Jobbing shops and toolrooms with a milling, drilling or boring machine need to cut holes, faces and arcs at compound angles without building a fixture for each job. They need a manual tilting rotary table: a round work surface that turns without limit, tilts from flat to upright, and is set and locked by hand.

It is lifted on by crane and bolted to the machine's table with M16 studs, keyed by 18 mm tenons. Work is held with M12 bolts in 14 mm T-slots or centred in a Morse 4 socket. The operator sets angles many times a shift, cuts with both axes locked, and sometimes feeds the rotation by hand to mill arcs. Coolant and chips fall on it all day. There is no power supply. The machine's table may reach out under the hand controls.

About 40 are made a year. It is a mid-priced tool that is kept for decades: accuracy and repair come before the lowest price.

| Need | Target or limit |
|---|---|
| Work surface | at least 360 mm across |
| Travel | rotation endless; tilt 0 to 90° |
| Height of the work surface, flat | 300 mm at most |
| Length along the machine's slot, lifting points included | 650 mm at most |
| Mass | 260 kg at most |
| Work carried | 100 kg flat, 50 kg upright |
| Cutting thrust square to the surface, anywhere on it | 2.5 kN |
| Rotary lock | holds 150 Nm, with 200 N at most by hand |
| Angle reading | rotary 15″ or finer; tilt 3′ or finer |
| Hand force with 100 kg of work | 50 N when indexing, 60 N when tilting |
| Run-out | surface 0.03 mm, socket 0.02 mm |

---

**What the loads ask for**

The worst cut is 2.5 kN at the rim. The tilt lock must hold that moment plus the weight of the work and the tilting head. Raising the head is hardest when it lies flat, as its weight then has the longest lever. I allow 300 Nm for that. The rotary axis needs fine reading more than strength, since a separate clamp takes the cut.

**Where to put the tilt axis**

Upright, the faceplate must pass over the front hold-down nut. A 400 mm faceplate with a 410 mm degree ring then needs its centre about 255 mm above the sole. If the tilt axis lay under the faceplate's centre, 132 mm below the surface, the flat height would be 387 mm. Raising the trunnions to the surface would cure that, but the cheeks would then obstruct overhanging work.

So the axis lies 120 mm ahead of the faceplate's centre and 138 mm above the sole. The surface is 270 mm high when flat, and the centre is 258 mm high when upright. The ring then passes 53 mm above the sole, over a nut whose top is at 46 mm, so the stud may stand proud by 5 mm at most.

The rotary worm lies at the edge opposite the tilt axis, with its shaft parallel to that axis, so the handwheel is at the side. The same shaft pointing rearwards would make the table about 705 mm long.

**Carrying the faceplate**

A rolling bearing of 200 mm would leave the rim overhanging by 100 mm. Instead the cast iron faceplate runs on a scraped land of the housing, in contact from 185 to 196 mm radius, so almost any thrust on the surface falls inside its support. A nitrided spindle with a 60 mm journal in a bronze bush centres it. A 51110 thrust bearing and a slotted nut hold it down when upright.

**Reading seconds from a handwheel**

An error of 0.01 mm at the teeth is 11″ on a pitch radius of 181 mm, and 23″ on half that radius. The worm wheel is therefore as large as fits inside the land: 90 teeth of module 4 in CuSn12 bronze. One turn is 4°. The dial's 240 lines give 1′, and a vernier gives 10″.

The worm's lead angle is 5°, so it holds itself while friction stays above about 0.08. The worm runs in an eccentric sleeve. Turned through 105°, the sleeve moves the worm 8.8 mm outwards. The teeth overlap by 8 mm, so they part by 0.8 mm and the faceplate spins by hand. A mesh screw sets the sleeve's working position.

**Locking rotation without shifting it**

A clamp that pushes on the rim sideways would spoil the setting. Here a lever turns an M10 screw, whose nut lifts the tail of a rocker. The rocker's toe presses a lip of the faceplate straight down onto the land. With 100 N on the lever's 66 mm arm and friction of 0.12, the screw pulls about 2.5 kN. The toe gives 2.5 × 37/18 = 5.1 kN, which holds 5,100 × 0.12 × (0.178 + 0.190) = 225 Nm.

**Tilting by hand**

A single 48:1 worm stage, about 45% efficient, would need 300/48/0.45 = 14 Nm, or 120 N on a 115 mm crank. I put a four-start 7.5:1 stage ahead of it. The total is 360:1, so one turn is 1°. The second worm, again at 5°, holds the weight on the same condition, to be proved under full load. The tilt wheel needs teeth only over a sector, 21 gaps at the spacing of 48. The rest of the drum runs close inside a steel guard, which helps to shut the grease-filled case.

A horizontal crank shaft would sweep the crank 46 mm below the sole and into the machine's table. Raised by 20°, the crank stays about 50 mm above the sole. A 72 mm extension and a cranked arm carry it outside the handwheel's handle.

A leaning operator could break teeth against a stop, so the crank drives through a friction clutch meant to slip at 10 Nm. The tilt wheel's teeth then take up to 10 × 360 × 0.45/0.072 = 22,500 N; their strength is still to be worked out.

**Holding the tilt**

Four M12 bolts squeeze the scale cap against the far cheek. At 40 kN each, about 80 Nm on the spanner, they hold 4 × 40,000 × 0.12 × 0.102 = 1,960 Nm. Thrust at the rim makes 2,500 × 0.32 = 800 Nm, and weight adds up to 300 Nm. An adjustable screw stops the head at 0°, and two hardened dowels stop it at 90.5°, so 90° is set by the scale.

**Making 40 a year**

- **Base, housing and faceplate:** full-mould castings in GJL-300. Foam patterns give ribbed, open rooms without core boxes. The base's box has 14 mm walls. The housing's seats are cut in one holding.
- **Cheeks, handwheel and crank:** sand cast. The cheeks are separate, so the head drops in from above and each cheek then slides over its trunnion.
- **Spindle and worms:** turned from 31CrMoV9 and nitrided, with journals and seats ground. The worms' flanks are polished.
- **Wheels:** turned bronze with milled, throated teeth. The tilt drive's two wheels are CuAl10.
- **Trunnions, caps, sleeve and dial:** turned from C45. Lines read by a vernier are fine engraved vees.
- **Bought:** thrust bearings, sintered bushes, lock nuts, disc springs, O-rings, oilers, handles, plugs, eyebolts, screws and dowels.

**Keeping coolant out**

A felt ring wipes the land. O-rings seal the cover, spindle, sleeve, worm shaft and clamp screw. The trough under the head drains to the front through a 30 mm gutter. The tilt case's input shaft needs a seal, which isn't in the model yet.

**Putting it together**

1. Shrink the degree ring onto the faceplate; fit felt, spindle and worm wheel.
2. Lay worm, clamp nut and rocker in the housing, and lower the faceplate past them.
3. Slide in the sleeve; fit dial, handwheel, spindle nut and cover, then the clamp screw and its lever.
4. Bolt on trunnions and tilt wheel, with the guard round the wheel.
5. Build the tilt worm into the base, lower the head and bed the guard in adhesive.
6. Fit cheeks, input worm, caps, lock bolts and crank. Set the stop, mesh and clutch.

**Check against the brief**

| Target | Verdict |
|---|---|
| Work surface | met, 400 mm |
| Travel | met, endless; 0 to 90.5° |
| Height, flat | met, 270 mm |
| Length | met, 591 mm over the eyebolts |
| Mass | estimated 235 kg against 260 kg; to be weighed |
| Work carried | to be tested under load |
| Thrust | tilt lock 1,960 Nm against 1,100 Nm by calculation; stiffness to be tested |
| Rotary lock | 225 Nm for 100 N by calculation; to be tested |
| Reading | met, 10″ and 2′; true accuracy to be tested |
| Indexing force | estimated 20 to 35 N; to be tested |
| Tilting force | estimated up to 50 N; to be tested |
| Run-out | socket at risk, as 0.03 mm of play in the spindle's bush exceeds 0.02 mm: that fit must be tightened; both to be tested |
| Lifting | not shown: the front eyebolts' rings lie flat, across the pull, and must be turned upright |
| Price | not costed |

These weak spots stay open:

- Milling an arc against 100 Nm may take up to 90 N on the 160 mm handwheel.
- Rotary backlash of 0.2 mm is nearly 4′, so every setting must be approached from the same side.
- Only the far cheek locks the tilt, so a cut near the other side twists the housing. The twist must be worked out before release, and may call for a second lock.
- The clutch needs a friction of about 0.155 at its fitted spring force, high for greased bronze. At 0.1 it slips at 6.5 Nm, and the springs are nearly flat, so it needs stronger ones or larger linings; its nut must then be set by a measured slip.

design.py (build123d, millimetres) builds the pieces and their assembly, and ends with product, the parts list, where each made piece names the folder of its shop programs. Its other words: bodies: what moves as one, the first standing still; joins: how the copies of a body hold; joints: a tree, each at 0 in the pose drawn; after: joints that move first; holds_by: the pair that keeps a setting, or hand, or load; stops: copies that meet at the end of a range; couples: gears, screws, belts and cables; followers: pushed along until they touch; order: each copy with the way it comes from, and how far; show: about six seconds of the product at work; comes_out: pulls right out; in_place: wound, tied or threaded where it sits; carries: the load of its use; yearly: how many are made in a year; spec: the ratings, loads, sizes and flows of such a product; fills: oil, gas, sand, potting or vacuum in a vessel, not drawn. Part 1 of 3:

FILE: design.py
"""Tilting rotary table, 400 mm: a worm-driven faceplate in a housing that tilts 0 to 90 degrees between two cheeks."""
import math
from collections import namedtuple

from build123d import *


Turned = namedtuple("Turned", "outside inside grooves", defaults=((), ()))  # (radius, z) outlines; grooves as (root diameter, z, width)
Holes = namedtuple("Holes", "name kind d depth places along counterbore countersink pitch", defaults=((0, 0, -1), None, None, None))
COARSE = {3: 0.5, 4: 0.7, 5: 0.8, 6: 1, 8: 1.25, 10: 1.5, 12: 1.75}
PX, MX, PY, MY, PZ, MZ = (1, 0, 0), (-1, 0, 0), (0, 1, 0), (0, -1, 0), (0, 0, 1), (0, 0, -1)
UP, DOWN = (Align.CENTER, Align.CENTER, Align.MIN), (Align.CENTER, Align.CENTER, Align.MAX)


def polar(r, angle, *z):
    return (r * math.cos(math.radians(angle)), r * math.sin(math.radians(angle)), *z)


def tan(angle):
    return math.tan(math.radians(angle))


def steps(z, *rungs, edge=0.5):
    """Outline of a stepped shaft from (diameter, end) rungs, with its edges broken; of a bore, if edge is negative."""
    points, sizes = [], [None, *(d for d, _ in rungs), None]
    for before, (d, end), after in zip(sizes, rungs, sizes[2:]):
        first, last = (edge * bool(d and (other is None or (d - other) / edge > 2)) for other in (before, after))
        points += [(d / 2 - first, z), (d / 2, z + abs(first)), (d / 2, end - abs(last)), (d / 2 - last, end)]
        z = end
    return list(dict.fromkeys(points))


class WormPair:
    """A right-hand worm and its throated wheel, 20 degrees."""

    def __init__(self, module, starts, teeth, helix, length, face, shift=0, backlash=0.2):
        self.module, self.starts, self.teeth, self.helix, self.length, self.face = module, starts, teeth, helix, length, face
        self.shift, self.backlash, self.ratio = shift, backlash, starts / teeth
        self.lead = math.pi * module * starts / math.cos(math.radians(helix))
        self.worm_r, self.wheel_r = self.lead / tan(helix) / math.tau, self.lead / self.ratio / math.tau
        self.centres = self.worm_r + self.wheel_r + shift * module
        self.worm_d, self.wheel_d = 2 * (self.worm_r + module), 2 * (self.wheel_r + (1 + shift) * module)
        self.depth = 2.25 * module
        self.root_width = self.lead / starts / 2 - 2.5 * module * tan(20)


TILT, TURN = 54, -44
RUN, SLIP, PRESS = 0.06, 0.03, 0.04  # play and interference, on the diameter
TILT_END, END_PLAY = 90.5, 0.3  # the stop lies past upright, so that 90 degrees can be set by the scale; play along the tilt axis

# Gearing: 4 degrees of table to a turn of the handwheel, 1 degree of tilt to a turn of the crank
# The worms' flanks are turned, nitrided and polished in place of thread grinding
TABLE_GEAR = WormPair(4, 1, 90, 5, 56, 24, shift=-0.75)
TILT_GEAR = WormPair(3, 1, 48, 5, 56, 30.5)
INPUT_GEAR = WormPair(1.5, 4, 30, 20, 34, 14, backlash=0.15)

# Base and cheeks: x from the tilt axis to the rear, y from the faceplate's axis to the far side, z from the sole
PIVOT_H, PIVOT_U, PIVOT_W = 138, 120, 132  # tilt axis: over the sole, ahead of the faceplate's axis, under its face
FRONT, REAR, BASE_H, RIDGE_H, WALL = -120, 368, 116, 106, 14
NEAR, FAR, BOX_NEAR = -215, 256, -194
BOX_FAR, STEP_X = 188, 190  # far side of the rear box and the step in it
TROUGH_R, SCOOP_R, SCOOP_Z = 115, 182, 30
GUTTER_W, DRAIN_Z = 30, 21  # the trough drains through a gutter to the front, and the far recess into the trough
BOLT_SLOT, SPOT_FACE_D, FOOT_H, FRONT_BOLT = 18, 40, 22, -103  # hold-down slots for M16 studs, whose DIN 6331 nuts clear the upright faceplate
REAR_BOLT, KEYWAY_DEPTH, TENONS = 394, 5, (-60, 370)  # rear slot, and the 18 H7 keyway in the sole, tapped for the tenons that suit the machine
CHEEK_R, CHEEK_TOE, CHEEK_FLANK, NEAR_T, FAR_T, JOURNAL_D = 120, 230, 45, 36, 44, 170
NEAR_SCREWS, NEAR_DOWELS = [(-103, 13), (-103, 55), (161, 101), (190, 58), (212, 15)], [(-75, 13), (165, 30)]
FAR_SCREWS, FAR_DOWELS = [*NEAR_SCREWS[:2], (168, 93), (100, 13), (145, 13)], [(-75, 13), (175, 13)]
SCREW_GRIP = 23
FRONT_EYES, REAR_EYES = [(FRONT, y, 70) for y in (-193, 193)], [(REAR, y, 90) for y in (-160, 160)]  # DIN 580 M12
EYE_SEAT = (31, 1.5)
STOP_X, STOP_Y, STOP_H, STOP_BOSS_Z = 335, -46, 128, 84  # the level stop is a socket screw with a thin nut, both set from above

# Tilt drive, in a closed, grease-filled case inside the far side of the base
DRIVE_Y, DRIVE_Z, INPUT_X = 219, PIVOT_H - TILT_GEAR.centres, 138
DRIVE_BORE, WORM_ROOM, NOSE_X, REDUCER_X, CARRIER_X, CARRIER_END = 52, 42, -40, INPUT_X - 10, INPUT_X + 20, STEP_X + 20
CARRIER_FLATS, CARRIER_SCREW_R, CARRIER_BOSS = 56, 35, (42, 5)
WHEEL_SEAT, SADDLE_X, SADDLE_Y, SADDLE_H = 190, -52, 193, 76  # the tilt wheel's seat on the housing, and the saddle that carries its guard
GUARD_D, GUARD_GAP, GUARD_WINDOW, SEALANT = 157, 0.25, (78, 38), 0.05
# The input worm rises to the far side, so that the crank swings clear above the sole; its places are along it from the mesh
INCLINE, INPUT_SEAT, INPUT_NOSE, INPUT_MOUTH, GLAND_START, GLAND_SEAT, GLAND_END, EXTENSION_AT = 20, -26, -38, 57, 64, 92, 104, 150

# Housing: x (u) from the faceplate's axis towards the worm, y as on the base, z (w) from the faceplate's face
NOSE, BACK, SIDE, ARM_U, ARM_END, FLANK_R = -195, 250, 203, 160, 226, 287
LAND, DECK, BOTTOM, FLOOR, SEAT_R, CHAMBER_R = -48, -50, -PIVOT_W, -122, 202, 185
HOOD_END, HOOD_R, LUG_R, NOSE_BEVEL = 242, 109, 66, 3.5
HOOD_W, GEAR_ROOM_D, CROWN_D = -62, 162, 174  # underside of the hood, its room for the guard and its crown over this
BUSH_D, BUSH_TOP, BUSH_END, THRUST_W, NUT_ROOM, COVER_W, COVER_D = 72, -57, -92, -100, 120, -134, 166
STOP_PAD = (STOP_X - PIVOT_U, STOP_Y, STOP_H - PIVOT_H - PIVOT_W)
PLUG_ANGLE, FILLER_W, TAG_W, SIDE_PLUG_W, DECK_PLUG = 18, -74, -96, -121, (-176, 158, DECK)
TAG, TAG_PINS = (14, 17, 0.8), (-4.5, 4.5)
MESH_PLATE, MESH_PLATE_AT, MESH_PLATE_PINS = (36, 7, 0.8), (198, 215, DECK), (-15, 15)
OIL_R, OILER_ANGLE, OILER_W, NIPPLE_U = 192, 60, -62, -45  # an oiler feeds a groove over the land, a nipple the spindle's bearings

# Eccentric sleeve: turned through THROW it lifts the worm out of mesh
ECCENTRIC, ECCENTRIC_ANGLE, THROW, SLEEVE_D, SLEEVE_START, SLEEVE_W = 7, 255, 105, 56, 51, -88
SEAL_SEAT_D, SEAL_SEAT_END = 55, 125  # its inner end is thinner, so that the O-ring passes the cross holes untouched
WORM_U, WORM_W = TABLE_GEAR.centres, SLEEVE_W + polar(ECCENTRIC, ECCENTRIC_ANGLE)[1]
SLEEVE_U = WORM_U - polar(ECCENTRIC, ECCENTRIC_ANGLE)[0]
GROOVE_Y, GROOVE_R, PIN_U, PIN_D, PIN_TIP, PEG_D = 188, 20.5, 198, 8, 22, 6
MESH_SCREW_U = SLEEVE_U - 24.3
PIN_EDGE = (PIN_U + PIN_D / 2 - SLEEVE_U, PIN_TIP)
PEG_ANGLES = (180, math.degrees(math.atan2(PIN_EDGE[1], PIN_EDGE[0]) - math.asin(PEG_D / 2 / math.hypot(*PIN_EDGE))) - THROW)
COTTER_U, COTTER_Y, COTTER_D, COTTER_TOP, LOCK_BOSS_W = 237, 145, 22, -37, -42
DIAL_D, FLANGE_END, DIAL_END, HUB_START, HUB_L = 132, 252, 268, 306, 46
WHEEL_D, RIM, SPOKE_W, SPOKE_T, SPOKE_ANGLE = 160, 21, 38, 12, -112
RIM_Z = HUB_L - RIM / 2 - 1
HANDLE_AT = polar((WHEEL_D - RIM) / 2, SPOKE_ANGLE, RIM_Z + RIM / 2)  # takes a DIN 39 handle

# Faceplate: three T-slots 14 (DIN 650), a plain cross slot and a Morse 4 socket
TABLE_R, RIM_W, RING_SEAT_R, RING_R, UNDERSIDE = 200, -29, 196, 205, -38
SLOT, SLOT_PITCH, SLOT_DEPTH, HEAD_W, HEAD_H = 14, 100, 23, 24, 10
CIRCLES, CIRCLE_W, CIRCLE_DEPTH = range(56, 180, 24), 0.8, 0.5
CENTRE_D, CENTRE_SCREW_R, MORSE_D, MORSE_TAPER, MORSE_L = 55, 41, 31.267, 0.0519, 98
SPINDLE_TOP, PLUG_TOP = -0.2, -1  # both lie under the work
SKIRT_R, SKIRT_BORE_R, REGISTER_R, WHEEL_SCREW_R, WHEEL_TOP = 172, 132, 142, 152, WORM_W + TABLE_GEAR.face / 2
CLOCKING = 0.1  # room to set the worm wheel true before its screws are tightened
NECK_R, LIP_R, LIP_W = 175, 182, -68  # the lip that the clamp bears on
FELT_R, FELT_W, FELT_GROOVE, RING_BOTTOM = 200, 4, 2, LAND + 0.4
TICK_TOOL, TICK_DEPTH, LINE_DEPTH = 1.5, 0.12, 0.12  # the degree ring's ticks, and the lines, 0.24 wide, that verniers read
INDEX_R, INDEX_SPAN, INDEX_SCREW, INDEX_T, INDEX_MARK = (221, 244), (-1, 18), (232, 9.5), 8, 2

# Table clamp: the lever's screw draws a nut up under the tail of a rocker, whose toe presses the faceplate's lip straight down
CLAMP_U, CLAMP_Y, WELL_D, WELL_FLOOR, COLLAR_SEAT = 225, -55, 26, -95, (34, 0.5)
FULCRUM, ROCKER_BORE, ROCKER_SLOPE, ROCK = (188, CLAMP_Y, -70.5), 22, 8, 0.6  # its bore slopes, to be cut from inside over the front wall
TOE_ANGLE, TAIL_START, TAIL_END, TAIL_W, FORK_W, FLOAT = -18, 204, 230, -79, 12, 0.3
NUT_TRAVEL = (TAIL_END - FULCRUM[0]) * tan(ROCK)
CLAMP_SWING = 360 * NUT_TRAVEL / COARSE[10]  # the nut is fitted so that the toe bites here
BACK_STOP_HEADING, BACK_STOP_W, BACK_STOP_TIP, CLAMP_PEG_D = 20, -59, 8, 4  # a stop screw keeps the screw by a groove, and meets a peg in it on release
COLLAR_TOP, HUB_TOP, STEM = -35, -18, 9
LEVER_HEADING, LEVER_RISE, LEVER_L, LEVER_D, BALL_D, HUB_D = 68, 15, 68, 10, 20, 26

# Trunnions and caps: z outward along the tilt axis
FLANGE_D, FLANGE_T = 236, 12
TRUNNION_L, TRUNNION_GRIP, HOLLOW_D, SPIGOT_D, SPIGOT_L, TRUNNION_SCREW_R = 40, 18, 120, 50, 8, 48
CAP_D, CAP_T, CAP_SCREW_R, CAP_ANGLE, SCALE_D, SCALE_T = 222, 14, 72, 44, 244, 18
TILT_WHEEL_L = FAR - FLANGE_T - WHEEL_SEAT
CAP_SPIGOT, SCALE_SPIGOT = FLANGE_T + NEAR_T - TRUNNION_L, FLANGE_T + FAR_T - TRUNNION_L
LOCK_R, LOCK_SLOT, LOCK_SPREAD = 102, 13.5, 20  # the tilt lock's four bolts pass through two arc slots of the scale cap
LOCK_ANGLES = [side + s * LOCK_SPREAD for side in (0, 180) for s in (-1, 1)]
STOP_DOWEL_D, STOP_SPREAD = 12, 32  # just past upright the slots end on two hardened dowels
LOCK_SLOT_SPAN = (-LOCK_SPREAD - 2, STOP_SPREAD + TILT_END - math.degrees((LOCK_SLOT - STOP_DOWEL_D) / 2 / LOCK_R))
VERNIER_AT, VERNIER_ZERO, VERNIER_SPAN, VERNIER_T, VERNIER_W, VERNIER_SCREWS = 64, 14.5, (-17.5, 17.5), 2.5, 16, (-12.5, 12.5)

# Crank and its extension
CRANK_R, CRANK_SET, CRANK_HUB_D, CRANK_HUB_L, CRANK_EYE_D, CRANK_EYE_L = 115, 46, 36, 24, 24, 16
SHAFT_SQUARE, EXTENSION_L, SOCKET_L = 11, 72, 16
# Overload clutch: three disc springs in series press the crank's hub between two greased bronze linings. Its nut is set to slip at
# CLUTCH_NM, nearly twice what lifting the rated load takes, so that no pull against a stop or the lock can break the teeth
CLUTCH_NM, CLUTCH_BORE, CLUTCH_ROOM, CLUTCH_WEB, CLUTCH_SQUARE, CLUTCH_T, LINING_T, SPRING_FITTED = 10, 18, 28, 6, 13, 4, 1, 1.65

# Frames
HOUSING = Pos(0, 0, PIVOT_H) * Rot(0, -TILT, 0) * Pos(PIVOT_U, 0, PIVOT_W)
TABLE = HOUSING * Rot(0, 0, TURN)
INPUT = Pos(INPUT_X, DRIVE_Y, DRIVE_Z) * Rot(INCLINE - 90, 0, 0) * Pos(0, -INPUT_GEAR.centres) * Rot(0, 0, 90)
INPUT_OUT, INPUT_IN = (0, *polar(1, INCLINE)), (0, *polar(-1, INCLINE))
ROCKER_AT = Pos(FULCRUM) * Rot(0, 90 + ROCKER_SLOPE, 0)  # in the housing, as clamped


def frame(at, z, x=None):
    return Location(Plane(at, x_dir=x, z_dir=z))


def across(angle):
    """A direction square to the y axis, from +x towards +z."""
    return (polar(1, angle)[0], 0, polar(1, angle)[1])


def placed(place, points):
    return [tuple((place * Pos(p)).position) for p in points]


def ring(r, z, angles):
    return [polar(r, a, z) for a in angles]


NEAR_CHEEK, FAR_CHEEK = frame((0, NEAR, 0), MY, PX), frame((0, FAR + FAR_T, 0), MY, PX)
NEAR_SEAT, FAR_SEAT = frame((-PIVOT_U, -SIDE, BOTTOM), MY, across(CAP_ANGLE)), frame((-PIVOT_U, WHEEL_SEAT, BOTTOM), PY, PX)
FLANK = Pos(0, FLANK_R - SIDE) * Rot(0, 0, PLUG_ANGLE) * frame((0, -FLANK_R, 0), MY, PZ)  # x along the height, z out of the wall
INTO_FLANK, TRUNNION_ANGLES = polar(1, 90 + PLUG_ANGLE, 0), range(60, 360, 60)


def block(x, y, z, mode=Mode.ADD):
    with Locations((x[0], y[0], z[0])):
        return Box(x[1] - x[0], y[1] - y[0], z[1] - z[0], align=Align.MIN, mode=mode)


def rod(at, along, d, length, mode=Mode.ADD):
    with Locations(frame(at, along)):
        return Cylinder(d / 2, length, align=UP, mode=mode)


def spin(points, mode=Mode.ADD):
    with BuildSketch(Plane.XZ) as section:
        with BuildLine():
            Polyline(*points, close=True)
        make_face()
    revolve(section.sketch, Axis.Z, mode=mode)


def turn(shape):
    (_, z0), (_, z1) = shape.outside[0], shape.outside[-1]
    spin([(0, z0), *shape.outside, (0, z1)])
    if shape.inside:
        spin([(0, shape.inside[0][1]), *shape.inside, (0, shape.inside[-1][1])], Mode.SUBTRACT)
    for d, z, width in shape.grooves:
        spin([(d / 2, z), (d, z), (d, z + width), (d / 2, z + width)], Mode.SUBTRACT)


def drill(table):
    for h in table:
        with Locations(*[frame(p, h.along) for p in h.places]):
            Cylinder(h.d / 2, h.depth, align=UP, mode=Mode.SUBTRACT)
            if h.kind == "tap":
                pitch = h.pitch or COARSE[h.d]
                Cylinder(round(h.d - pitch - 0.001, 1) / 2, h.depth + 3 * pitch, align=UP, mode=Mode.SUBTRACT)
            if h.counterbore:
                Cylinder(h.counterbore[0] / 2, h.counterbore[1], align=UP, mode=Mode.SUBTRACT)
            if h.countersink:
                Cone(h.countersink / 2, 0, h.countersink / 2, align=UP, mode=Mode.SUBTRACT)


def cut_thread(pair):
    """The worm's groove about z = 0, where a crest points along +x."""
    root, pitch = pair.worm_d / 2 - pair.depth, pair.lead / pair.starts
    half, deep = pair.root_width / 2, pair.depth + 0.3
    with BuildSketch(Plane.XZ) as groove:
        Polygon((root, -half), (root + deep, -half - deep * tan(20)), (root + deep, half + deep * tan(20)), (root, half), align=None)
    one = Solid.sweep(groove.sketch.face(), Wire([Edge.make_helix(pair.lead, pair.lead, root)]), is_frenet=True)
    reach = math.ceil(pair.length / 2 / pitch + 0.5)
    for k in range(-reach - pair.starts, reach):
        add(Pos(0, 0, (k + 0.5) * pitch) * one, mode=Mode.SUBTRACT)


def cut_teeth(pair, z, first=0, count=None):
    """The throated gaps that the worm sweeps out of its wheel, whose middle plane is z; the first gap points along that angle."""
    reach, rim = pair.worm_r + 1.25 * pair.module, pair.wheel_d / 2 + 0.3

    def flank(r, h, side):
        angles = []
        for a in (k / 500 for k in range(-250, 251)):
            from_worm = math.hypot(pair.centres - r * math.cos(a), h)
            if from_worm < reach + 1e-6:
                thread = (pair.lead / pair.starts / 2 + pair.backlash) / 2 - (from_worm - pair.worm_r) * tan(20)
                angles.append(side * a + (thread - side * (r * math.sin(a) - pair.lead * math.asin(h / from_worm) / math.tau)) / pair.wheel_r)
        return polar(r, first + side * math.degrees(max(angles)), z + h)

    sections = []
    for h in (k * (pair.face + 0.5) / 6 for k in range(-3, 4)):
        root = pair.centres - math.sqrt(reach**2 - h**2)
        left, right = ([flank(root + share * (rim - root), h, side) for share in (0, 0.1, 0.3, 0.65, 1)] for side in (-1, 1))
        flanks = [Edge.make_spline(points, parameters=[0, 1, 2, 3, 4]) for points in (left, right)]
        sections.append(Wire([flanks[0], Edge.make_line(left[-1], right[-1]), flanks[1], Edge.make_line(right[0], left[0])]))
    gap = Solid.make_loft(sections)
    add([Rot(0, 0, 360 * k / pair.teeth) * gap for k in range(count or pair.teeth)], mode=Mode.SUBTRACT)


def cut_ticks(r, z, ticks):
    """Engraves (angle, length) ticks, as vees of 90 degrees, on a drum of radius r, along z from its edge."""
    vee = Face(Wire.make_polygon([(r + LINE_DEPTH, -2 * LINE_DEPTH, z), (r - LINE_DEPTH, 0, z), (r + LINE_DEPTH, 2 * LINE_DEPTH, z)]))
    add([Rot(0, 0, a) * Solid.extrude(vee, (0, 0, length)) for a, length in ticks], mode=Mode.SUBTRACT)


def graduation(count, start, step, lengths=(5.5, 4.5, 3)):
    return [(start + k * step, lengths[0 if k % 10 == 0 else 1 if k % 5 == 0 else 2]) for k in range(count)]


def cut_square(size, z0, z1):
    """Leaves a square of a round end."""
    with BuildSketch(Plane.XY.offset(z0)) as waste:
        Rectangle(3 * size, 3 * size)
        Rectangle(size, size, mode=Mode.SUBTRACT)
    extrude(waste.sketch, z1 - z0, mode=Mode.SUBTRACT)


def cut_keyway(floor, z, width, length):
    with BuildSketch(Plane((floor, 0, z), x_dir=PZ, z_dir=PX)) as slot:
        SlotOverall(length, width)
    extrude(slot.sketch, width, mode=Mode.SUBTRACT)


# ---------------------------------------------------------------- base and cheeks
RECESS_D = FLANGE_D + 3
BASE_HOLES = [
    Holes("near cheek screws", "tap", 12, 25, [(x, NEAR, z) for x, z in NEAR_SCREWS], PY),
    Holes("far cheek screws", "tap", 12, 25, [(x, FAR, z) for x, z in FAR_SCREWS], MY),
    Holes("near dowels", "ream", 10, 15, [(x, NEAR, z) for x, z in NEAR_DOWELS], PY),
    Holes("far dowels", "ream", 10, 15, [(x, FAR, z) for x, z in FAR_DOWELS], MY),
    Holes("front eyebolts", "tap", 12, 40, FRONT_EYES, PX, EYE_SEAT),
    Holes("rear eyebolts", "tap", 12, 26, REAR_EYES, MX, EYE_SEAT),
    Holes("level stop", "tap", 8, 23, [(STOP_X, STOP_Y, BASE_H)], MZ, (22, 1)),
    Holes("tenon screws", "tap", 6, 10, [(x, 0, KEYWAY_DEPTH) for x in TENONS], PZ),
    Holes("drain", "bore", 8, FAR - SADDLE_Y + 15, [(0, FAR, DRAIN_Z)], MY),
    Holes("carrier seat", "bore", DRIVE_BORE, STEP_X - REDUCER_X + 4, [(STEP_X, DRIVE_Y, DRIVE_Z)], MX),
    Holes("tilt worm's room", "bore", WORM_ROOM, STEP_X - NOSE_X, [(STEP_X, DRIVE_Y, DRIVE_Z)], MX),
    Holes("tilt worm's bush", "bore", 22, 20, [(NOSE_X, DRIVE_Y, DRIVE_Z)], MX),
    Holes("carrier screws", "tap", 10, 20, [(STEP_X, DRIVE_Y, DRIVE_Z + s * CARRIER_SCREW_R) for s in (-1, 1)], MX),
    Holes("input worm's room", "bore", 25, INPUT_MOUTH - INPUT_SEAT, placed(INPUT, [(0, 0, INPUT_MOUTH)]), INPUT_IN),
    Holes("input worm's bush", "bore", 14, INPUT_SEAT - INPUT_NOSE + 2, placed(INPUT, [(0, 0, INPUT_SEAT)]), INPUT_IN),
    Holes("grease nipple", "tap", 6, 22, [(INPUT_X, DRIVE_Y, BASE_H)], MZ, (12, 1.5)),
]


def base_casting():
    outline = cheek_outline()
    with BuildPart() as base:
        with BuildSketch(Plane.YZ.offset(FRONT)) as front:  # scooped for the upright faceplate
            Polygon((NEAR, 0), (FAR, 0), (FAR, RIDGE_H), (NEAR, RIDGE_H), align=None)
            with Locations((0, SCOOP_Z + SCOOP_R)):
                Circle(SCOOP_R, mode=Mode.SUBTRACT)
            fillet([v for v in front.vertices() if 100 < abs(v.X) < 200], 30)
        extrude(amount=-FRONT)
        fillet([e for e in base.faces().sort_by(Axis.X)[0].edges() if e.center().Z > 1 and NEAR + 1 < e.center().Y < FAR - 1], 7)
        with BuildPart() as box:
            block((0, REAR), (BOX_NEAR, BOX_FAR), (0, BASE_H))
            fillet(box.edges().filter_by(Axis.Z).group_by(Axis.X)[-1], 20)
            fillet(box.faces().sort_by(Axis.Z)[-1].edges().sort_by(Axis.X)[1:], 10)
        with BuildSketch(Plane.XZ.offset(-NEAR)) as pad:  # seat of the near cheek
            add(outline)
            Rectangle(CHEEK_TOE, BASE_H, align=Align.MIN, mode=Mode.INTERSECT)
            fillet(pad.vertices().group_by(Axis.Y)[-1].sort_by(Axis.X)[-1], 10)
        extrude(amount=NEAR - BOX_NEAR - WALL)
        block((0, STEP_X), (BOX_FAR - WALL, FAR), (0, BASE_H))  # gear case and seat of the far cheek
        block((REAR - 1, REAR_BOLT + 20), (-35, 35), (0, FOOT_H))  # rear foot
        with BuildPart(mode=Mode.SUBTRACT) as hollow:  # ribbed underside
            block((45, REAR - WALL), (BOX_NEAR + WALL, BOX_FAR - WALL), (-20, BASE_H - WALL))
            fillet(hollow.edges(), 8)
            rod((0, NEAR, PIVOT_H), PY, 2 * (TROUGH_R + WALL), FAR - NEAR, Mode.SUBTRACT)
            block((0, REAR), (-6, 6), (15, BASE_H), Mode.SUBTRACT)
            block((234, 246), (NEAR, FAR), (15, BASE_H), Mode.SUBTRACT)
            rod((STOP_X, STOP_Y, STOP_BOSS_Z), PZ, 28, BASE_H, Mode.SUBTRACT)
            for eye in REAR_EYES:
                rod(eye, MX, 34, 36, Mode.SUBTRACT)
            rod(INPUT.position, INPUT_IN, 40, 10 - INPUT_NOSE, Mode.SUBTRACT)
        rod((0, NEAR, PIVOT_H), PY, 2 * TROUGH_R, FAR - NEAR, Mode.SUBTRACT)
        block((FRONT_BOLT, 0), (-GUTTER_W / 2, GUTTER_W / 2), (PIVOT_H - TROUGH_R, BASE_H), Mode.SUBTRACT)
        block((SADDLE_X, TROUGH_R), (SADDLE_Y, FAR - FLANGE_T + 3), (WALL, SADDLE_H))  # saddle round the tilt worm
        rod((NOSE_X, DRIVE_Y, DRIVE_Z), MX, 34, 28)  # boss for its nose
    return base.part


def make_base():
    with BuildPart() as base:
        add(base_casting())
        rod((0, NEAR, PIVOT_H), PY, RECESS_D, FLANGE_T + 1, Mode.SUBTRACT)
        rod((0, FAR, PIVOT_H), MY, RECESS_D, FLANGE_T + 1, Mode.SUBTRACT)
        rod((0, WHEEL_SEAT, PIVOT_H), PY, GUARD_D + 2 * SEALANT, FAR - WHEEL_SEAT, Mode.SUBTRACT)
        rod((FRONT_BOLT, 0, FOOT_H), PZ, SPOT_FACE_D, 30, Mode.SUBTRACT)
        with BuildSketch():
            with Locations((FRONT_BOLT - 20, 0), (REAR_BOLT + 20, 0)):
                SlotCenterToCenter(40, BOLT_SLOT)
        extrude(amount=FOOT_H, mode=Mode.SUBTRACT)
        block((FRONT, REAR_BOLT), (-BOLT_SLOT / 2, BOLT_SLOT / 2), (0, KEYWAY_DEPTH), Mode.SUBTRACT)
        drill(BASE_HOLES)
    return base.part


def cheek_outline():
    """x as on the base, y up."""
    shoulder = Vector(polar(CHEEK_R, CHEEK_FLANK)) + (0, PIVOT_H)
    with BuildSketch() as outline:
        with BuildLine():
            Polyline((CHEEK_TOE, 0), (-CHEEK_R, 0), (-CHEEK_R, PIVOT_H))
            crown = RadiusArc((-CHEEK_R, PIVOT_H), shoulder, CHEEK_R)
            TangentArc(shoulder, (CHEEK_TOE, 0), tangent=crown % 1)
        make_face()
    return outline.face()


def cheek_holes(inner, outer, screws, dowels):
    """For a cheek from z = inner, on the base, to z = outer."""
    out, t = math.copysign(1, outer - inner), abs(outer - inner)
    return [
        Holes("base screws", "drill", 13.5, t, [(*p, outer) for p in screws], (0, 0, -out), (20, t - SCREW_GRIP)),
        Holes("dowels", "ream", 10, 17, [(*p, inner) for p in dowels], (0, 0, out)),
        Holes("oiler", "ream", 8, CHEEK_R - JOURNAL_D / 2 + 1, [(0, PIVOT_H + CHEEK_R, inner + out * OILER_IN)], MY),
    ]


OILER_IN, PIVOT, VERNIER_ANGLES = 15, Pos(0, PIVOT_H), [VERNIER_AT + a for a in VERNIER_SCREWS]
NEAR_CHEEK_HOLES = cheek_holes(0, NEAR_T, NEAR_SCREWS, NEAR_DOWELS)
FAR_CHEEK_HOLES = cheek_holes(FAR_T, 0, FAR_SCREWS, FAR_DOWELS) + [
    Holes("lock bolts", "tap", 12, 30, placed(PIVOT, ring(LOCK_R, 0, LOCK_ANGLES)), PZ),
    Holes("stop dowels", "ream", STOP_DOWEL_D - PRESS / 2, 25, placed(PIVOT, ring(LOCK_R, 0, (-STOP_SPREAD, 180 - STOP_SPREAD))), PZ),
    Holes("gland", "tap", 24, 60, placed(FAR_CHEEK.inverse() * INPUT, [(0, 0, GLAND_END)]), (0, *polar(1, 90 + INCLINE)), (31, GLAND_END - GLAND_SEAT), pitch=1.5),
    *[Holes("vernier screw", "tap", 3, 9, placed(PIVOT, [polar(CHEEK_R, a, VERNIER_W - 5)]), polar(-1, a, 0)) for a in VERNIER_ANGLES],
]


def cheek(thickness, holes):
    with BuildPart() as plate:
        extrude(cheek_outline(), thickness, PZ)
        rod((0, PIVOT_H, 0), PZ, JOURNAL_D, thickness, Mode.SUBTRACT)
        drill(holes)
    return plate.part


def make_near_cheek():
    return cheek(NEAR_T, NEAR_CHEEK_HOLES)


def make_far_cheek():
    return cheek(FAR_T, FAR_CHEEK_HOLES)


# ---------------------------------------------------------------- trunnions, caps and tilt scale
TRUNNION = Turned(steps(-SPIGOT_L, (SPIGOT_D - SLIP, 0), (FLANGE_D, FLANGE_T - END_PLAY), (JOURNAL_D - RUN, TRUNNION_L), edge=1),
                  steps(-SPIGOT_L, (32, TRUNNION_GRIP), (HOLLOW_D, TRUNNION_L), edge=-0.5))
TRUNNION_HOLES = [
    Holes("housing screws", "drill", 13.5, TRUNNION_GRIP, ring(TRUNNION_SCREW_R, TRUNNION_GRIP, TRUNNION_ANGLES)),
    Holes("dowel", "ream", 10, TRUNNION_GRIP, ring(TRUNNION_SCREW_R, TRUNNION_GRIP, [0])),
    Holes("cap screws", "tap", 12, 25, ring(CAP_SCREW_R, TRUNNION_L, range(0, 360, 60))),  # the near cap takes three, the scale cap all six
]
CAP = Turned(steps(-CAP_SPIGOT, (JOURNAL_D - 1, END_PLAY), (CAP_D, CAP_T), edge=1.5))
CAP_HOLES = [Holes("screws", "drill", 13.5, CAP_T + CAP_SPIGOT, ring(CAP_SCREW_R, CAP_T, (0, 120, 240)), MZ, (21, 13))]
SCALE_CAP = Turned(steps(-SCALE_SPIGOT, (JOURNAL_D - 0.2, 0), (SCALE_D, SCALE_T)))
SCALE_CAP_HOLES = [Holes("screws", "drill", 13.5, SCALE_T + SCALE_SPIGOT, ring(CAP_SCREW_R, SCALE_T, range(0, 360, 60)), MZ, (21, 13))]
SCALE_TICKS, VERNIER_TICKS = graduation(121, -VERNIER_AT - VERNIER_ZERO, 1), graduation(31, VERNIER_ZERO, -29 / 30)  # 1 degree, read to 2 minutes
VERNIER_HOLES = [Holes("screw", "drill", 3.4, VERNIER_T + 1, [polar(CHEEK_R + VERNIER_T, a, VERNIER_W - 5)], polar(-1, a, 0)) for a in VERNIER_SCREWS]


def make_trunnion():
    with BuildPart() as trunnion:
        turn(TRUNNION)
        drill(TRUNNION_HOLES)
    return trunnion.part


def make_cap():
    with BuildPart() as cap:
        turn(CAP)
        drill(CAP_HOLES)
    return cap.part


def arc_slot(r, span, width):
    with BuildSketch() as slot:
        SlotArc(Edge.make_circle(r, start_angle=span[0], end_angle=span[1]), width)
    return slot.face()


def lock_slots():
    return [Rot(0, 0, a) * arc_slot(LOCK_R, LOCK_SLOT_SPAN, LOCK_SLOT) for a in (0, 180)]


def make_scale_cap():
    with BuildPart() as cap:
        turn(SCALE_CAP)
        drill(SCALE_CAP_HOLES)
        extrude(lock_slots(), SCALE_T, PZ, mode=Mode.SUBTRACT)
        cut_ticks(SCALE_D / 2, 0, SCALE_TICKS)
    return cap.part


def sector(radii, span):
    with BuildSketch() as outline:
        with BuildLine():
            for r, a in zip(radii, span):
                RadiusArc(polar(r, span[0]), polar(r, span[1]), -r)
                Line(polar(radii[0], a), polar(radii[1], a))
        make_face()
    return outline.face()


def vernier_outline():
    return sector((CHEEK_R, CHEEK_R + VERNIER_T), VERNIER_SPAN)


def make_vernier():
    with BuildPart() as vernier:
        extrude(vernier_outline(), VERNIER_W, PZ)
        drill(VERNIER_HOLES)
        cut_ticks(CHEEK_R + VERNIER_T, 0, VERNIER_TICKS)
    return vernier.part


# ---------------------------------------------------------------- tilt drive, in sintered bushes and thrust ball bearings
# The tilt wheel is a drum with teeth over the sector that meets the worm; its plain lands run close in the guard, which shuts the case
TILT_TEETH_Z, TILT_SECTOR = DRIVE_Y - WHEEL_SEAT, (60, 21)  # first gap and number of gaps
TILT_WHEEL = Turned(steps(-SPIGOT_L, (SPIGOT_D - SLIP, 0), (TILT_GEAR.wheel_d, TILT_WHEEL_L)),
                    steps(-SPIGOT_L, (32, TILT_WHEEL_L - SPIGOT_L - 1), (SPIGOT_D, TILT_WHEEL_L), edge=-0.5))
GUARD = Turned(steps(2, (GUARD_D, TILT_WHEEL_L - 1.5)), steps(2, (TILT_GEAR.wheel_d + 2 * GUARD_GAP, TILT_WHEEL_L - 1.5), edge=-0.5))
TILT_WHEEL_HOLES = [Holes("screws", "drill", 13.5, TILT_WHEEL_L, ring(TRUNNION_SCREW_R, TILT_WHEEL_L, TRUNNION_ANGLES)),
                    Holes("dowel", "ream", 10, TILT_WHEEL_L, ring(TRUNNION_SCREW_R, TILT_WHEEL_L, [0]))]
TILT_WORM = Turned(steps(NOSE_X - 16, (16 - SLIP, NOSE_X + 1), (26, -TILT_GEAR.length / 2), (TILT_GEAR.worm_d, TILT_GEAR.length / 2), (26, REDUCER_X),
                         (20 - SLIP, CARRIER_END - 2), (20, CARRIER_END + 13)))
TILT_KEY = (6.5, INPUT_X, 6, 18)  # floor, middle, width and length of the seat for a DIN 6885 key
REDUCER = Turned(steps(-10, (32, -INPUT_GEAR.face / 2), (INPUT_GEAR.wheel_d, INPUT_GEAR.face / 2), (32, 10), edge=0.1), steps(-10, (20, 10), edge=-0.5))
REDUCER_KEYWAY = (6, 12.8)
CARRIER_FACE = CARRIER_END - CARRIER_BOSS[1]
CARRIER = Turned(steps(CARRIER_X, (DRIVE_BORE - SLIP, STEP_X), (90, CARRIER_FACE), (CARRIER_BOSS[0], CARRIER_END)),
                 steps(CARRIER_X, (22, CARRIER_X + 17), (26, CARRIER_END - 10), (36, CARRIER_END), edge=-0.5))
CARRIER_HOLES = [Holes("screws", "drill", 11, CARRIER_FACE - STEP_X, ring(CARRIER_SCREW_R, CARRIER_FACE, (0, 180)))]
# Lifting pushes the input worm onto a 51100 at its nose; the gland's end takes the other way
INPUT_SQUARE = (SHAFT_SQUARE - 0.1, EXTENSION_AT - 2, EXTENSION_AT + SOCKET_L)
INPUT_WORM = Turned(steps(INPUT_NOSE, (10 - SLIP, -INPUT_GEAR.length / 2), (INPUT_GEAR.worm_d, GLAND_START - END_PLAY), (16 - SLIP, INPUT_SQUARE[1]), (14, INPUT_SQUARE[2])),
                    grooves=[(13.5, INPUT_GEAR.length / 2, 8)])
GLAND = Turned(steps(GLAND_START, (24, GLAND_SEAT), (30, GLAND_END), edge=1), steps(GLAND_START, (16, GLAND_END), edge=-0.5), [(21.5, GLAND_SEAT - 3.15, 3.15)])
GLAND_SQUARE = (24, GLAND_END - 7, GLAND_END)


def make_tilt_wheel():
    with BuildPart() as wheel:
        turn(TILT_WHEEL)
        cut_teeth(TILT_GEAR, TILT_TEETH_Z, *TILT_SECTOR)
        drill(TILT_WHEEL_HOLES)
    return wheel.part


def guard_window():
    return (Plane((GUARD_D / 2, 0, TILT_TEETH_Z), x_dir=PY, z_dir=PX) * SlotOverall(*GUARD_WINDOW)).face()


def make_guard():
    window = guard_window()
    with BuildPart() as guard:
        turn(GUARD)
        extrude(window, GUARD_D / 2, MX, mode=Mode.SUBTRACT)
    return guard.part


def make_tilt_worm():
    with BuildPart() as worm:
        turn(TILT_WORM)
        cut_thread(TILT_GEAR)
        cut_keyway(*TILT_KEY)
    return worm.part


def make_reduction_wheel():
    with BuildPart() as wheel:
        turn(REDUCER)
        cut_teeth(INPUT_GEAR, 0, INCLINE)
        Box(REDUCER_KEYWAY[1], REDUCER_KEYWAY[0], 30, align=(Align.MIN, Align.CENTER, Align.CENTER), mode=Mode.SUBTRACT)
    return wheel.part


def make_carrier():
    with BuildPart() as carrier:
        turn(CARRIER)
        block((-50, 50), (-CARRIER_FLATS / 2, CARRIER_FLATS / 2), (CARRIER_X, CARRIER_END), Mode.INTERSECT)
        drill(CARRIER_HOLES)
    return carrier.part


def make_input_worm():
    with BuildPart() as worm:
        turn(INPUT_WORM)
        cut_thread(INPUT_GEAR)
        rod((0, 0, sum(INPUT_WORM.grooves[0][1:])), PZ, INPUT_GEAR.worm_d, INPUT_GEAR.length)  # the shank stays plain beyond the run-out
        cut_square(*INPUT_SQUARE)
    return worm.part


def make_gland():
    with BuildPart() as gland:
        turn(GLAND)
        cut_square(*GLAND_SQUARE)
    return gland.part


# ---------------------------------------------------------------- crank
CLUTCH_END = EXTENSION_L + CLUTCH_WEB + 2 * LINING_T
EXTENSION_SQUARE = (CLUTCH_SQUARE - 0.1, CLUTCH_END - 0.5, CLUTCH_END + CLUTCH_T - 1)
EXTENSION = Turned(steps(0, (34, 24), (38, EXTENSION_L), (CLUTCH_BORE - RUN, EXTENSION_SQUARE[2]), (12, CLUTCH_END + 26)), grooves=[(28, 16, 8)])
EXTENSION_HOLES = [Holes("socket's pilot", "drill", SHAFT_SQUARE, SOCKET_L + 6, [(0, 0, 0)], PZ)]
CLUTCH_WASHER = Turned([(CLUTCH_ROOM / 2 - 0.5, 0), (CLUTCH_ROOM / 2 - 0.5, CLUTCH_T)])
CRANK_END = CRANK_SET + CRANK_HUB_L - CRANK_EYE_L / 2
CRANK_HOLES = [Holes("handle", "tap", 8, CRANK_EYE_L + 3, [(CRANK_R, 0, CRANK_END)]),
               Holes("clutch", "ream", CLUTCH_BORE, CRANK_HUB_L, [(0, 0, CRANK_HUB_L)], MZ, (CLUTCH_ROOM, CRANK_HUB_L - CLUTCH_WEB))]


def make_extension():
    with BuildPart() as extension:
        turn(EXTENSION)
        cut_square(*EXTENSION_SQUARE)
        drill(EXTENSION_HOLES)
        Box(SHAFT_SQUARE, SHAFT_SQUARE, SOCKET_L, align=UP, mode=Mode.SUBTRACT)
    return extension.part


def crank_casting():
    root, eye = (0, 0, CRANK_HUB_L / 2), (CRANK_R, 0, CRANK_END - CRANK_EYE_L / 2)
    with BuildPart() as crank:
        with BuildLine():
            arm = Spline(root, eye, tangents=(PX, PX))
        for t, width, thickness in ((0, 28, 15), (0.5, 22, 13), (1, 17, 11)):
            with BuildSketch(Plane(arm @ t, x_dir=PY, z_dir=arm % t)):
                Ellipse(width / 2, thickness / 2)
        sweep(multisection=True)
        rod((0, 0, 0), PZ, CRANK_HUB_D, CRANK_HUB_L)
        rod((CRANK_R, 0, CRANK_END), MZ, CRANK_EYE_D, CRANK_EYE_L)
    return crank.part


def make_crank():
    with BuildPart() as crank:
        add(crank_casting())
        drill(CRANK_HOLES)
    return crank.part


def make_clutch_lining():
    return tube(CLUTCH_BORE + 0.3, CLUTCH_ROOM - 1, LINING_T)


def make_clutch_washer():
    with BuildPart() as washer:
        turn(CLUTCH_WASHER)
        Box(CLUTCH_SQUARE, CLUTCH_SQUARE, CLUTCH_T, align=UP, mode=Mode.SUBTRACT)
    return washer.part


# ---------------------------------------------------------------- housing
COVER_SCREW_R, COVER_ANGLES = 74, range(45, 360, 90)
PIN_SCREW_OFFSET, INDEX_AT = 8, polar(*INDEX_SCREW, DECK)
HOUSING_HOLES = [
    Holes("spindle bush", "bore", BUSH_D, BUSH_TOP - BUSH_END, [(0, 0, BUSH_TOP)]),
    Holes("lock nut's room", "bore", NUT_ROOM, THRUST_W - COVER_W, [(0, 0, COVER_W)], PZ),
    Holes("spindle's passage", "bore", 53, BUSH_END - THRUST_W, [(0, 0, THRUST_W)], PZ),
    Holes("cover screws", "tap", 6, 12, ring(COVER_SCREW_R, COVER_W, COVER_ANGLES), PZ),
    Holes("eccentric sleeve", "bore", SLEEVE_D, ARM_END - SEAL_SEAT_END + 1, [(SLEEVE_U, ARM_END, SLEEVE_W)], MY),
    Holes("sleeve's seal", "bore", SEAL_SEAT_D, SEAL_SEAT_END - SLEEVE_START + 4, [(SLEEVE_U, SEAL_SEAT_END - 1, SLEEVE_W)], MY, countersink=SLEEVE_D),
    Holes("cotter", "bore", COTTER_D, LOCK_BOSS_W - SLEEVE_W, [(COTTER_U, COTTER_Y, LOCK_BOSS_W)]),
    Holes("cotter screw", "tap", 10, 21, [(COTTER_U, COTTER_Y, SLEEVE_W)]),
    Holes("stop pin", "ream", PIN_D, 14, [(PIN_U, GROOVE_Y, DECK)]),
    Holes("stop pin's screws", "tap", 4, 13, [(PIN_U, GROOVE_Y + s * PIN_SCREW_OFFSET, DECK) for s in (-1, 1)]),
    Holes("mesh screw", "tap", 6, 38, [(MESH_SCREW_U, GROOVE_Y, DECK)], countersink=8),
    Holes("index screw", "tap", 6, 10, [INDEX_AT]),
    Holes("rocker", "bore", ROCKER_BORE, 71, placed(ROCKER_AT, [(0, 0, -20)]), across(-ROCKER_SLOPE)),
    Holes("collar's seat", "bore", *COLLAR_SEAT, [(CLAMP_U, CLAMP_Y, DECK)]),
    Holes("clamp's well", "bore", WELL_D, DECK - WELL_FLOOR, [(CLAMP_U, CLAMP_Y, DECK)]),
    Holes("back stop", "tap", 4, 18, placed(Pos(CLAMP_U, CLAMP_Y), [polar(BACK_STOP_TIP + 21, BACK_STOP_HEADING, BACK_STOP_W)]), polar(-1, BACK_STOP_HEADING, 0), (8, 9)),
    Holes("land's oiler", "ream", 8, SIDE - OIL_R + 2, [polar(SIDE, OILER_ANGLE, OILER_W)], polar(-1, OILER_ANGLE, 0)),
    Holes("oil way", "drill", 3, LAND - OILER_W, [polar(OIL_R, OILER_ANGLE, LAND)]),
    Holes("filler", "tap", 20, 28, placed(FLANK, [(FILLER_W, 0, 0)]), INTO_FLANK, (26, 5.5), pitch=1.5),
    Holes("side plug", "tap", 10, 28, placed(FLANK, [(SIDE_PLUG_W, 0, 0)]), INTO_FLANK, (15, 3), pitch=1),
    Holes("deck plug", "tap", 10, 16, [DECK_PLUG], MZ, (15, 4), pitch=1),
    Holes("tag pins", "drill", 2, 6, placed(FLANK, [(TAG_W, y, 0) for y in TAG_PINS]), INTO_FLANK),
    Holes("plate pins", "drill", 2, 6, placed(Pos(MESH_PLATE_AT), [(x, 0, 0) for x in MESH_PLATE_PINS])),
    *[h for seat, way, depth in ((NEAR_SEAT, PY, 25), (FAR_SEAT, MY, 21)) for h in (
        Holes("trunnion's spigot", "bore", SPIGOT_D, SPIGOT_L + 1, placed(seat, [(0, 0, 0)]), way),
        Holes("trunnion screws", "tap", 12, depth, placed(seat, ring(TRUNNION_SCREW_R, 0, TRUNNION_ANGLES)), way),
        Holes("trunnion dowel", "ream", 10, 20, placed(seat, ring(TRUNNION_SCREW_R, 0, [0])), way))],
]


def housing_casting():
    corner = (BACK, FLANK_R - SIDE - math.sqrt(FLANK_R**2 - BACK**2))
    armpit = (ARM_U, math.sqrt(SIDE**2 - ARM_U**2))
    with BuildPart() as housing:
        with BuildSketch(Plane.XY.offset(BOTTOM)) as plan:
            with BuildLine():
                Polyline((0, SIDE), (NOSE, SIDE), (NOSE, -SIDE), (0, -SIDE))
                RadiusArc((0, -SIDE), corner, -FLANK_R)
                Polyline(corner, (BACK, ARM_END), (ARM_U, ARM_END), armpit)
                RadiusArc(armpit, (0, SIDE), -SIDE)
            make_face()
            fillet([v for v in plan.vertices() if v.X > 1], 12)
        extrude(amount=DECK - BOTTOM)
        fillet([e for e in housing.edges().group_by(Axis.Z)[-1] if e.center().X > NOSE + 1], 6)
        fillet([e for e in housing.edges().group_by(Axis.Z)[0] if e.center().X > NOSE + 1], 3)
        with Locations(Location((NOSE, 0, DECK), (0, 45, 0))):  # bevel that clears the base's trough
            Box(NOSE_BEVEL * math.sqrt(2), 2 * SIDE, NOSE_BEVEL * math.sqrt(2), mode=Mode.SUBTRACT)
        rod((0, 0, BOTTOM + 4), PZ, 2 * SEAT_R, LAND - BOTTOM - 4)
        with BuildPart() as boss:
            rod((COTTER_U, COTTER_Y, SLEEVE_W - 30), PZ, 36, LOCK_BOSS_W - SLEEVE_W + 30)
            fillet(boss.edges().filter_by(GeomType.CIRCLE), 3)
        rod((-PIVOT_U, -SIDE, BOTTOM), PY, 2 * LUG_R, 36)
        rod((-PIVOT_U, WHEEL_SEAT, BOTTOM), MY, 2 * LUG_R, 36)
        block((NOSE + 7, -50), (WHEEL_SEAT, HOOD_END), (HOOD_W, DECK))  # hood over the tilt wheel
        for r, start in ((HOOD_R, HOOD_END - 6), (CROWN_D / 2, WHEEL_SEAT - 6)):
            with BuildSketch(Plane((-PIVOT_U, HOOD_END, BOTTOM), x_dir=PX, z_dir=MY)):
                Circle(r)
                split(bisect_by=Plane.ZX.offset(DECK - BOTTOM - 4))
            extrude(amount=HOOD_END - start)
        rod((0, 0, COVER_W), PZ, COVER_D + 4, 4)
        rod(STOP_PAD, PZ, 24, 14)
        with BuildPart(mode=Mode.SUBTRACT) as chamber:  # rooms of the wheel and the worm
            rod((0, 0, FLOOR), PZ, 2 * CHAMBER_R, -FLOOR)
            rod((0, 0, FLOOR), PZ, COVER_D, BUSH_END - FLOOR, Mode.SUBTRACT)
            rod((0, 0, FLOOR), PZ, BUSH_D + 14, BUSH_TOP - FLOOR, Mode.SUBTRACT)
            fillet(chamber.edges().filter_by(GeomType.CIRCLE).group_by(Axis.Z)[0], 5)
            with BuildSketch(Plane.XZ.offset(36)):
                with Locations((WORM_U - 5, -91)):
                    RectangleRounded(90, 66, 22)
            extrude(amount=-36 - SLEEVE_START - 2)
            rod(INDEX_AT, MZ, 16, 17, Mode.SUBTRACT)
            with BuildSketch(Plane.XY.offset(FLOOR + 8)):
                with Locations((-134, 128), (-134, -136)):
                    RectangleRounded(100, 60, 6)
            extrude(amount=DECK - WALL - FLOOR - 8)
    return housing.part


def cut_gear_room(stock=0):  # for the guard and the base's saddle
    rod((-PIVOT_U, WHEEL_SEAT + stock, BOTTOM), PY, GEAR_ROOM_D - 2 * stock, SIDE, Mode.SUBTRACT)
    block((NOSE - 5, -PIVOT_U), (WHEEL_SEAT + stock, FAR), (BOTTOM - 5, HOOD_W - stock), Mode.SUBTRACT)


def make_housing():
    with BuildPart() as housing:
        add(housing_casting())
        cut_gear_room()
        drill(HOUSING_HOLES)
    return housing.part


BUSH_BORE = 60 + PRESS  # it closes to 60 as the bush is pressed in, and is drawn as honed
SPINDLE_BUSH = Turned(steps(BUSH_END, (BUSH_D + 2 * PRESS, BUSH_TOP), edge=1), steps(BUSH_END, (BUSH_BORE, BUSH_TOP), edge=-0.5))
GREASE_GROOVE = (3, 31)  # width and floor of the groove along it
COVER_BOTTOM, COVER_SEAL = COVER_W - 8, (125, 133, 2.3)  # face groove for an O-ring 125 x 3
COVER = Turned(steps(COVER_BOTTOM, (COVER_D, COVER_W), (NUT_ROOM - SLIP, COVER_W + 3)), steps(COVER_BOTTOM, (40.2, COVER_W + 3), edge=-1))
COVER_HOLES = [Holes("screws", "drill", 6.6, COVER_W - COVER_BOTTOM, ring(COVER_SCREW_R, COVER_BOTTOM, COVER_ANGLES), PZ, countersink=13.5),
               Holes("grease nipple", "tap", 6, 14, [(NIPPLE_U, 0, COVER_BOTTOM)], PZ)]


def make_spindle_bush():
    with BuildPart() as bush:
        turn(SPINDLE_BUSH)
        block((0, GREASE_GROOVE[1]), (-GREASE_GROOVE[0] / 2, GREASE_GROOVE[0] / 2), (BUSH_END, BUSH_TOP), Mode.SUBTRACT)
    return bush.part


def make_cover():
    inner, outer, depth = COVER_SEAL
    with BuildPart() as cover:
        turn(COVER)
        spin([(inner / 2, COVER_W), (inner / 2, COVER_W - depth), (outer / 2, COVER_W - depth), (outer / 2, COVER_W)], Mode.SUBTRACT)
        drill(COVER_HOLES)
    return cover.part


def plate(size, pins):
    with BuildPart() as tag:
        with BuildSketch():
            RectangleRounded(*size[:2], 1.5)
            with Locations(*pins):
                Circle(1.1, mode=Mode.SUBTRACT)
        extrude(amount=size[2])
    return tag.part


def make_oil_tag():
    return plate(TAG, [(0, y) for y in TAG_PINS])


def make_mesh_plate():
    return plate(MESH_PLATE, [(x, 0) for x in MESH_PLATE_PINS])


# ---------------------------------------------------------------- faceplate
def morse(z, over=0):
    """A point of the Morse 4 taper."""
    return ((MORSE_D + over + MORSE_TAPER * (z - SPINDLE_TOP)) / 2, z)

FACEPLATE = Turned(
    [(REGISTER_R - CLOCKING, WHEEL_TOP - 8), (REGISTER_R - CLOCKING, WHEEL_TOP), (SKIRT_R, WHEEL_TOP),
     (LIP_R, WHEEL_TOP + LIP_R - SKIRT_R), (LIP_R, LIP_W), (NECK_R, LIP_W), (NECK_R, LAND),
     (RING_SEAT_R + PRESS, LAND), (RING_SEAT_R + PRESS, RIM_W), (TABLE_R, RIM_W), (TABLE_R, -0.6), (TABLE_R - 0.6, 0)],
    [(SKIRT_BORE_R, WHEEL_TOP - 8), (SKIRT_BORE_R, UNDERSIDE - 6), (SKIRT_BORE_R - 6, UNDERSIDE), (CENTRE_D / 2, UNDERSIDE), (CENTRE_D / 2, 0)])
OIL_GROOVE = [(OIL_R - 1, LAND), (OIL_R, LAND + 1), (OIL_R + 1, LAND)]
T_SLOT = [(s * w / 2, z) for s in (-1, 1) for w, z in ((SLOT, 0), (SLOT, HEAD_H - SLOT_DEPTH), (HEAD_W, HEAD_H - SLOT_DEPTH), (HEAD_W, -SLOT_DEPTH))[::-s]]
CENTRE_ANGLES, WHEEL_ANGLES, SLOTS = range(45, 360, 90), range(0, 360, 60), (-SLOT_PITCH, 0, SLOT_PITCH)
FACEPLATE_HOLES = [Holes("spindle screws", "drill", 11, -UNDERSIDE, ring(CENTRE_SCREW_R, 0, CENTRE_ANGLES), MZ, (18, 11)),
                   Holes("wheel screws", "tap", 8, 19, ring(WHEEL_SCREW_R, WHEEL_TOP, WHEEL_ANGLES), PZ)]
RING_KNEE, RING_PIN_ANGLE = RIM_W - 16, 165  # a spring pin backs the shrink fit of the degree ring
RING_PIN_HOLES = [Holes("ring pin", "drill", 3, 15, [polar(TABLE_R + 2, RING_PIN_ANGLE, RIM_W - 4)], polar(-1, RING_PIN_ANGLE, 0))]
DEGREE_RING = Turned([(RING_R - 0.5, RING_BOTTOM), (RING_R, RING_BOTTOM + 0.5), (RING_R, RING_KNEE), (TABLE_R, RIM_W - 0.6), (TABLE_R - 0.6, RIM_W)],
                     [(RING_SEAT_R, RING_BOTTOM), (RING_SEAT_R, RIM_W)])
FELT_SEAT = [(FELT_R + s * FELT_W / 2, RING_BOTTOM + z) for s, z in ((-1, 0), (-1, FELT_GROOVE), (1, FELT_GROOVE), (1, 0))]
RING_TICKS, RING_SLOPE = graduation(10, 0, 1, (9, 7.5, 5)), (RING_R - TABLE_R) / (RIM_W - 0.6 - RING_KNEE)
TABLE_WHEEL = Turned(steps(WHEEL_TOP - TABLE_GEAR.face, (TABLE_GEAR.wheel_d, WHEEL_TOP), edge=0.1), steps(WHEEL_TOP - TABLE_GEAR.face, (2 * REGISTER_R, WHEEL_TOP), edge=-0.5))
TABLE_WHEEL_HOLES = [Holes("screws", "drill", 9, TABLE_GEAR.face, ring(WHEEL_SCREW_R, WHEEL_TOP - TABLE_GEAR.face, WHEEL_ANGLES), PZ)]
SPINDLE_FLANGE, NUT_W, SPINDLE_END = UNDERSIDE - 16, THRUST_W - 14, COVER_BOTTOM + 1  # for a 51110 thrust bearing and its lock nut
SPINDLE = Turned(
    steps(SPINDLE_END, (40, NUT_W - 15), (50, NUT_W + 2), (50 - SLIP, BUSH_END + 1), (60 - SLIP, SPINDLE_FLANGE), (110, UNDERSIDE), (CENTRE_D - SLIP, SPINDLE_TOP)),
    [(14, SPINDLE_END), (14, -MORSE_L), morse(-MORSE_L), morse(SPINDLE_TOP - 0.8), (MORSE_D / 2 + 0.8, SPINDLE_TOP)],
    [(36, COVER_W - 3.5, 3.15)])
SPINDLE_HOLES = [Holes("faceplate screws", "tap", 10, UNDERSIDE - SPINDLE_FLANGE + 3, ring(CENTRE_SCREW_R, UNDERSIDE, CENTRE_ANGLES))]
CENTRE_PLUG, PLUG_SLOT = Turned([morse(z, SLIP / 2) for z in (-30, PLUG_TOP)]), (1.5, 2)


def circle_groove(r):
    return [(r - CIRCLE_W / 2, 0), (r, -CIRCLE_DEPTH), (r + CIRCLE_W / 2, 0)]


def make_faceplate():
    with BuildPart() as faceplate:
        turn(FACEPLATE)
        for r in CIRCLES:
            spin(circle_groove(r), Mode.SUBTRACT)
        spin(OIL_GROOVE, Mode.SUBTRACT)
        with BuildSketch(Plane.YZ):
            with Locations(*[(y, 0) for y in SLOTS]):
                Polygon(*T_SLOT, align=None)
        extrude(amount=TABLE_R, both=True, mode=Mode.SUBTRACT)
        Box(SLOT, 2 * TABLE_R + 2, SLOT_DEPTH, align=DOWN, mode=Mode.SUBTRACT)
        drill(FACEPLATE_HOLES + RING_PIN_HOLES)
    return faceplate.part


def ring_tick(angle, rise):
    """Where the engraver's centre lies, rise above the ring's knee."""
    return polar(RING_R - rise * RING_SLOPE + TICK_TOOL / 2 - TICK_DEPTH, angle, RING_KNEE + rise)


def make_degree_ring():
    marks = []
    for angle, length in RING_TICKS:
        foot, top = Vector(ring_tick(angle, 0)), Vector(ring_tick(angle, length))
        marks.append(Solid.extrude(Face(Wire.make_circle(TICK_TOOL / 2, Plane(foot))), top - foot))
    with BuildPart() as scale:
        turn(DEGREE_RING)
        spin(FELT_SEAT, Mode.SUBTRACT)
        drill(RING_PIN_HOLES)
        with PolarLocations(0, 360 // len(marks)):
            add(marks, mode=Mode.SUBTRACT)
    return scale.part


def make_wiper():
    return tube(2 * FELT_R - FELT_W, 2 * FELT_R + FELT_W, 3)


def make_worm_wheel():
    with BuildPart() as wheel:
        turn(TABLE_WHEEL)
        cut_teeth(TABLE_GEAR, WORM_W)
        drill(TABLE_WHEEL_HOLES)
    return wheel.part


def make_spindle():
    with BuildPart() as spindle:
        turn(SPINDLE)
        drill(SPINDLE_HOLES)
    return spindle.part


def make_centre_plug():
    with BuildPart() as plug:
        turn(CENTRE_PLUG)
        with Locations((0, 0, PLUG_TOP)):
            Box(2 * MORSE_D, *PLUG_SLOT, align=DOWN, mode=Mode.SUBTRACT)
    return plug.part
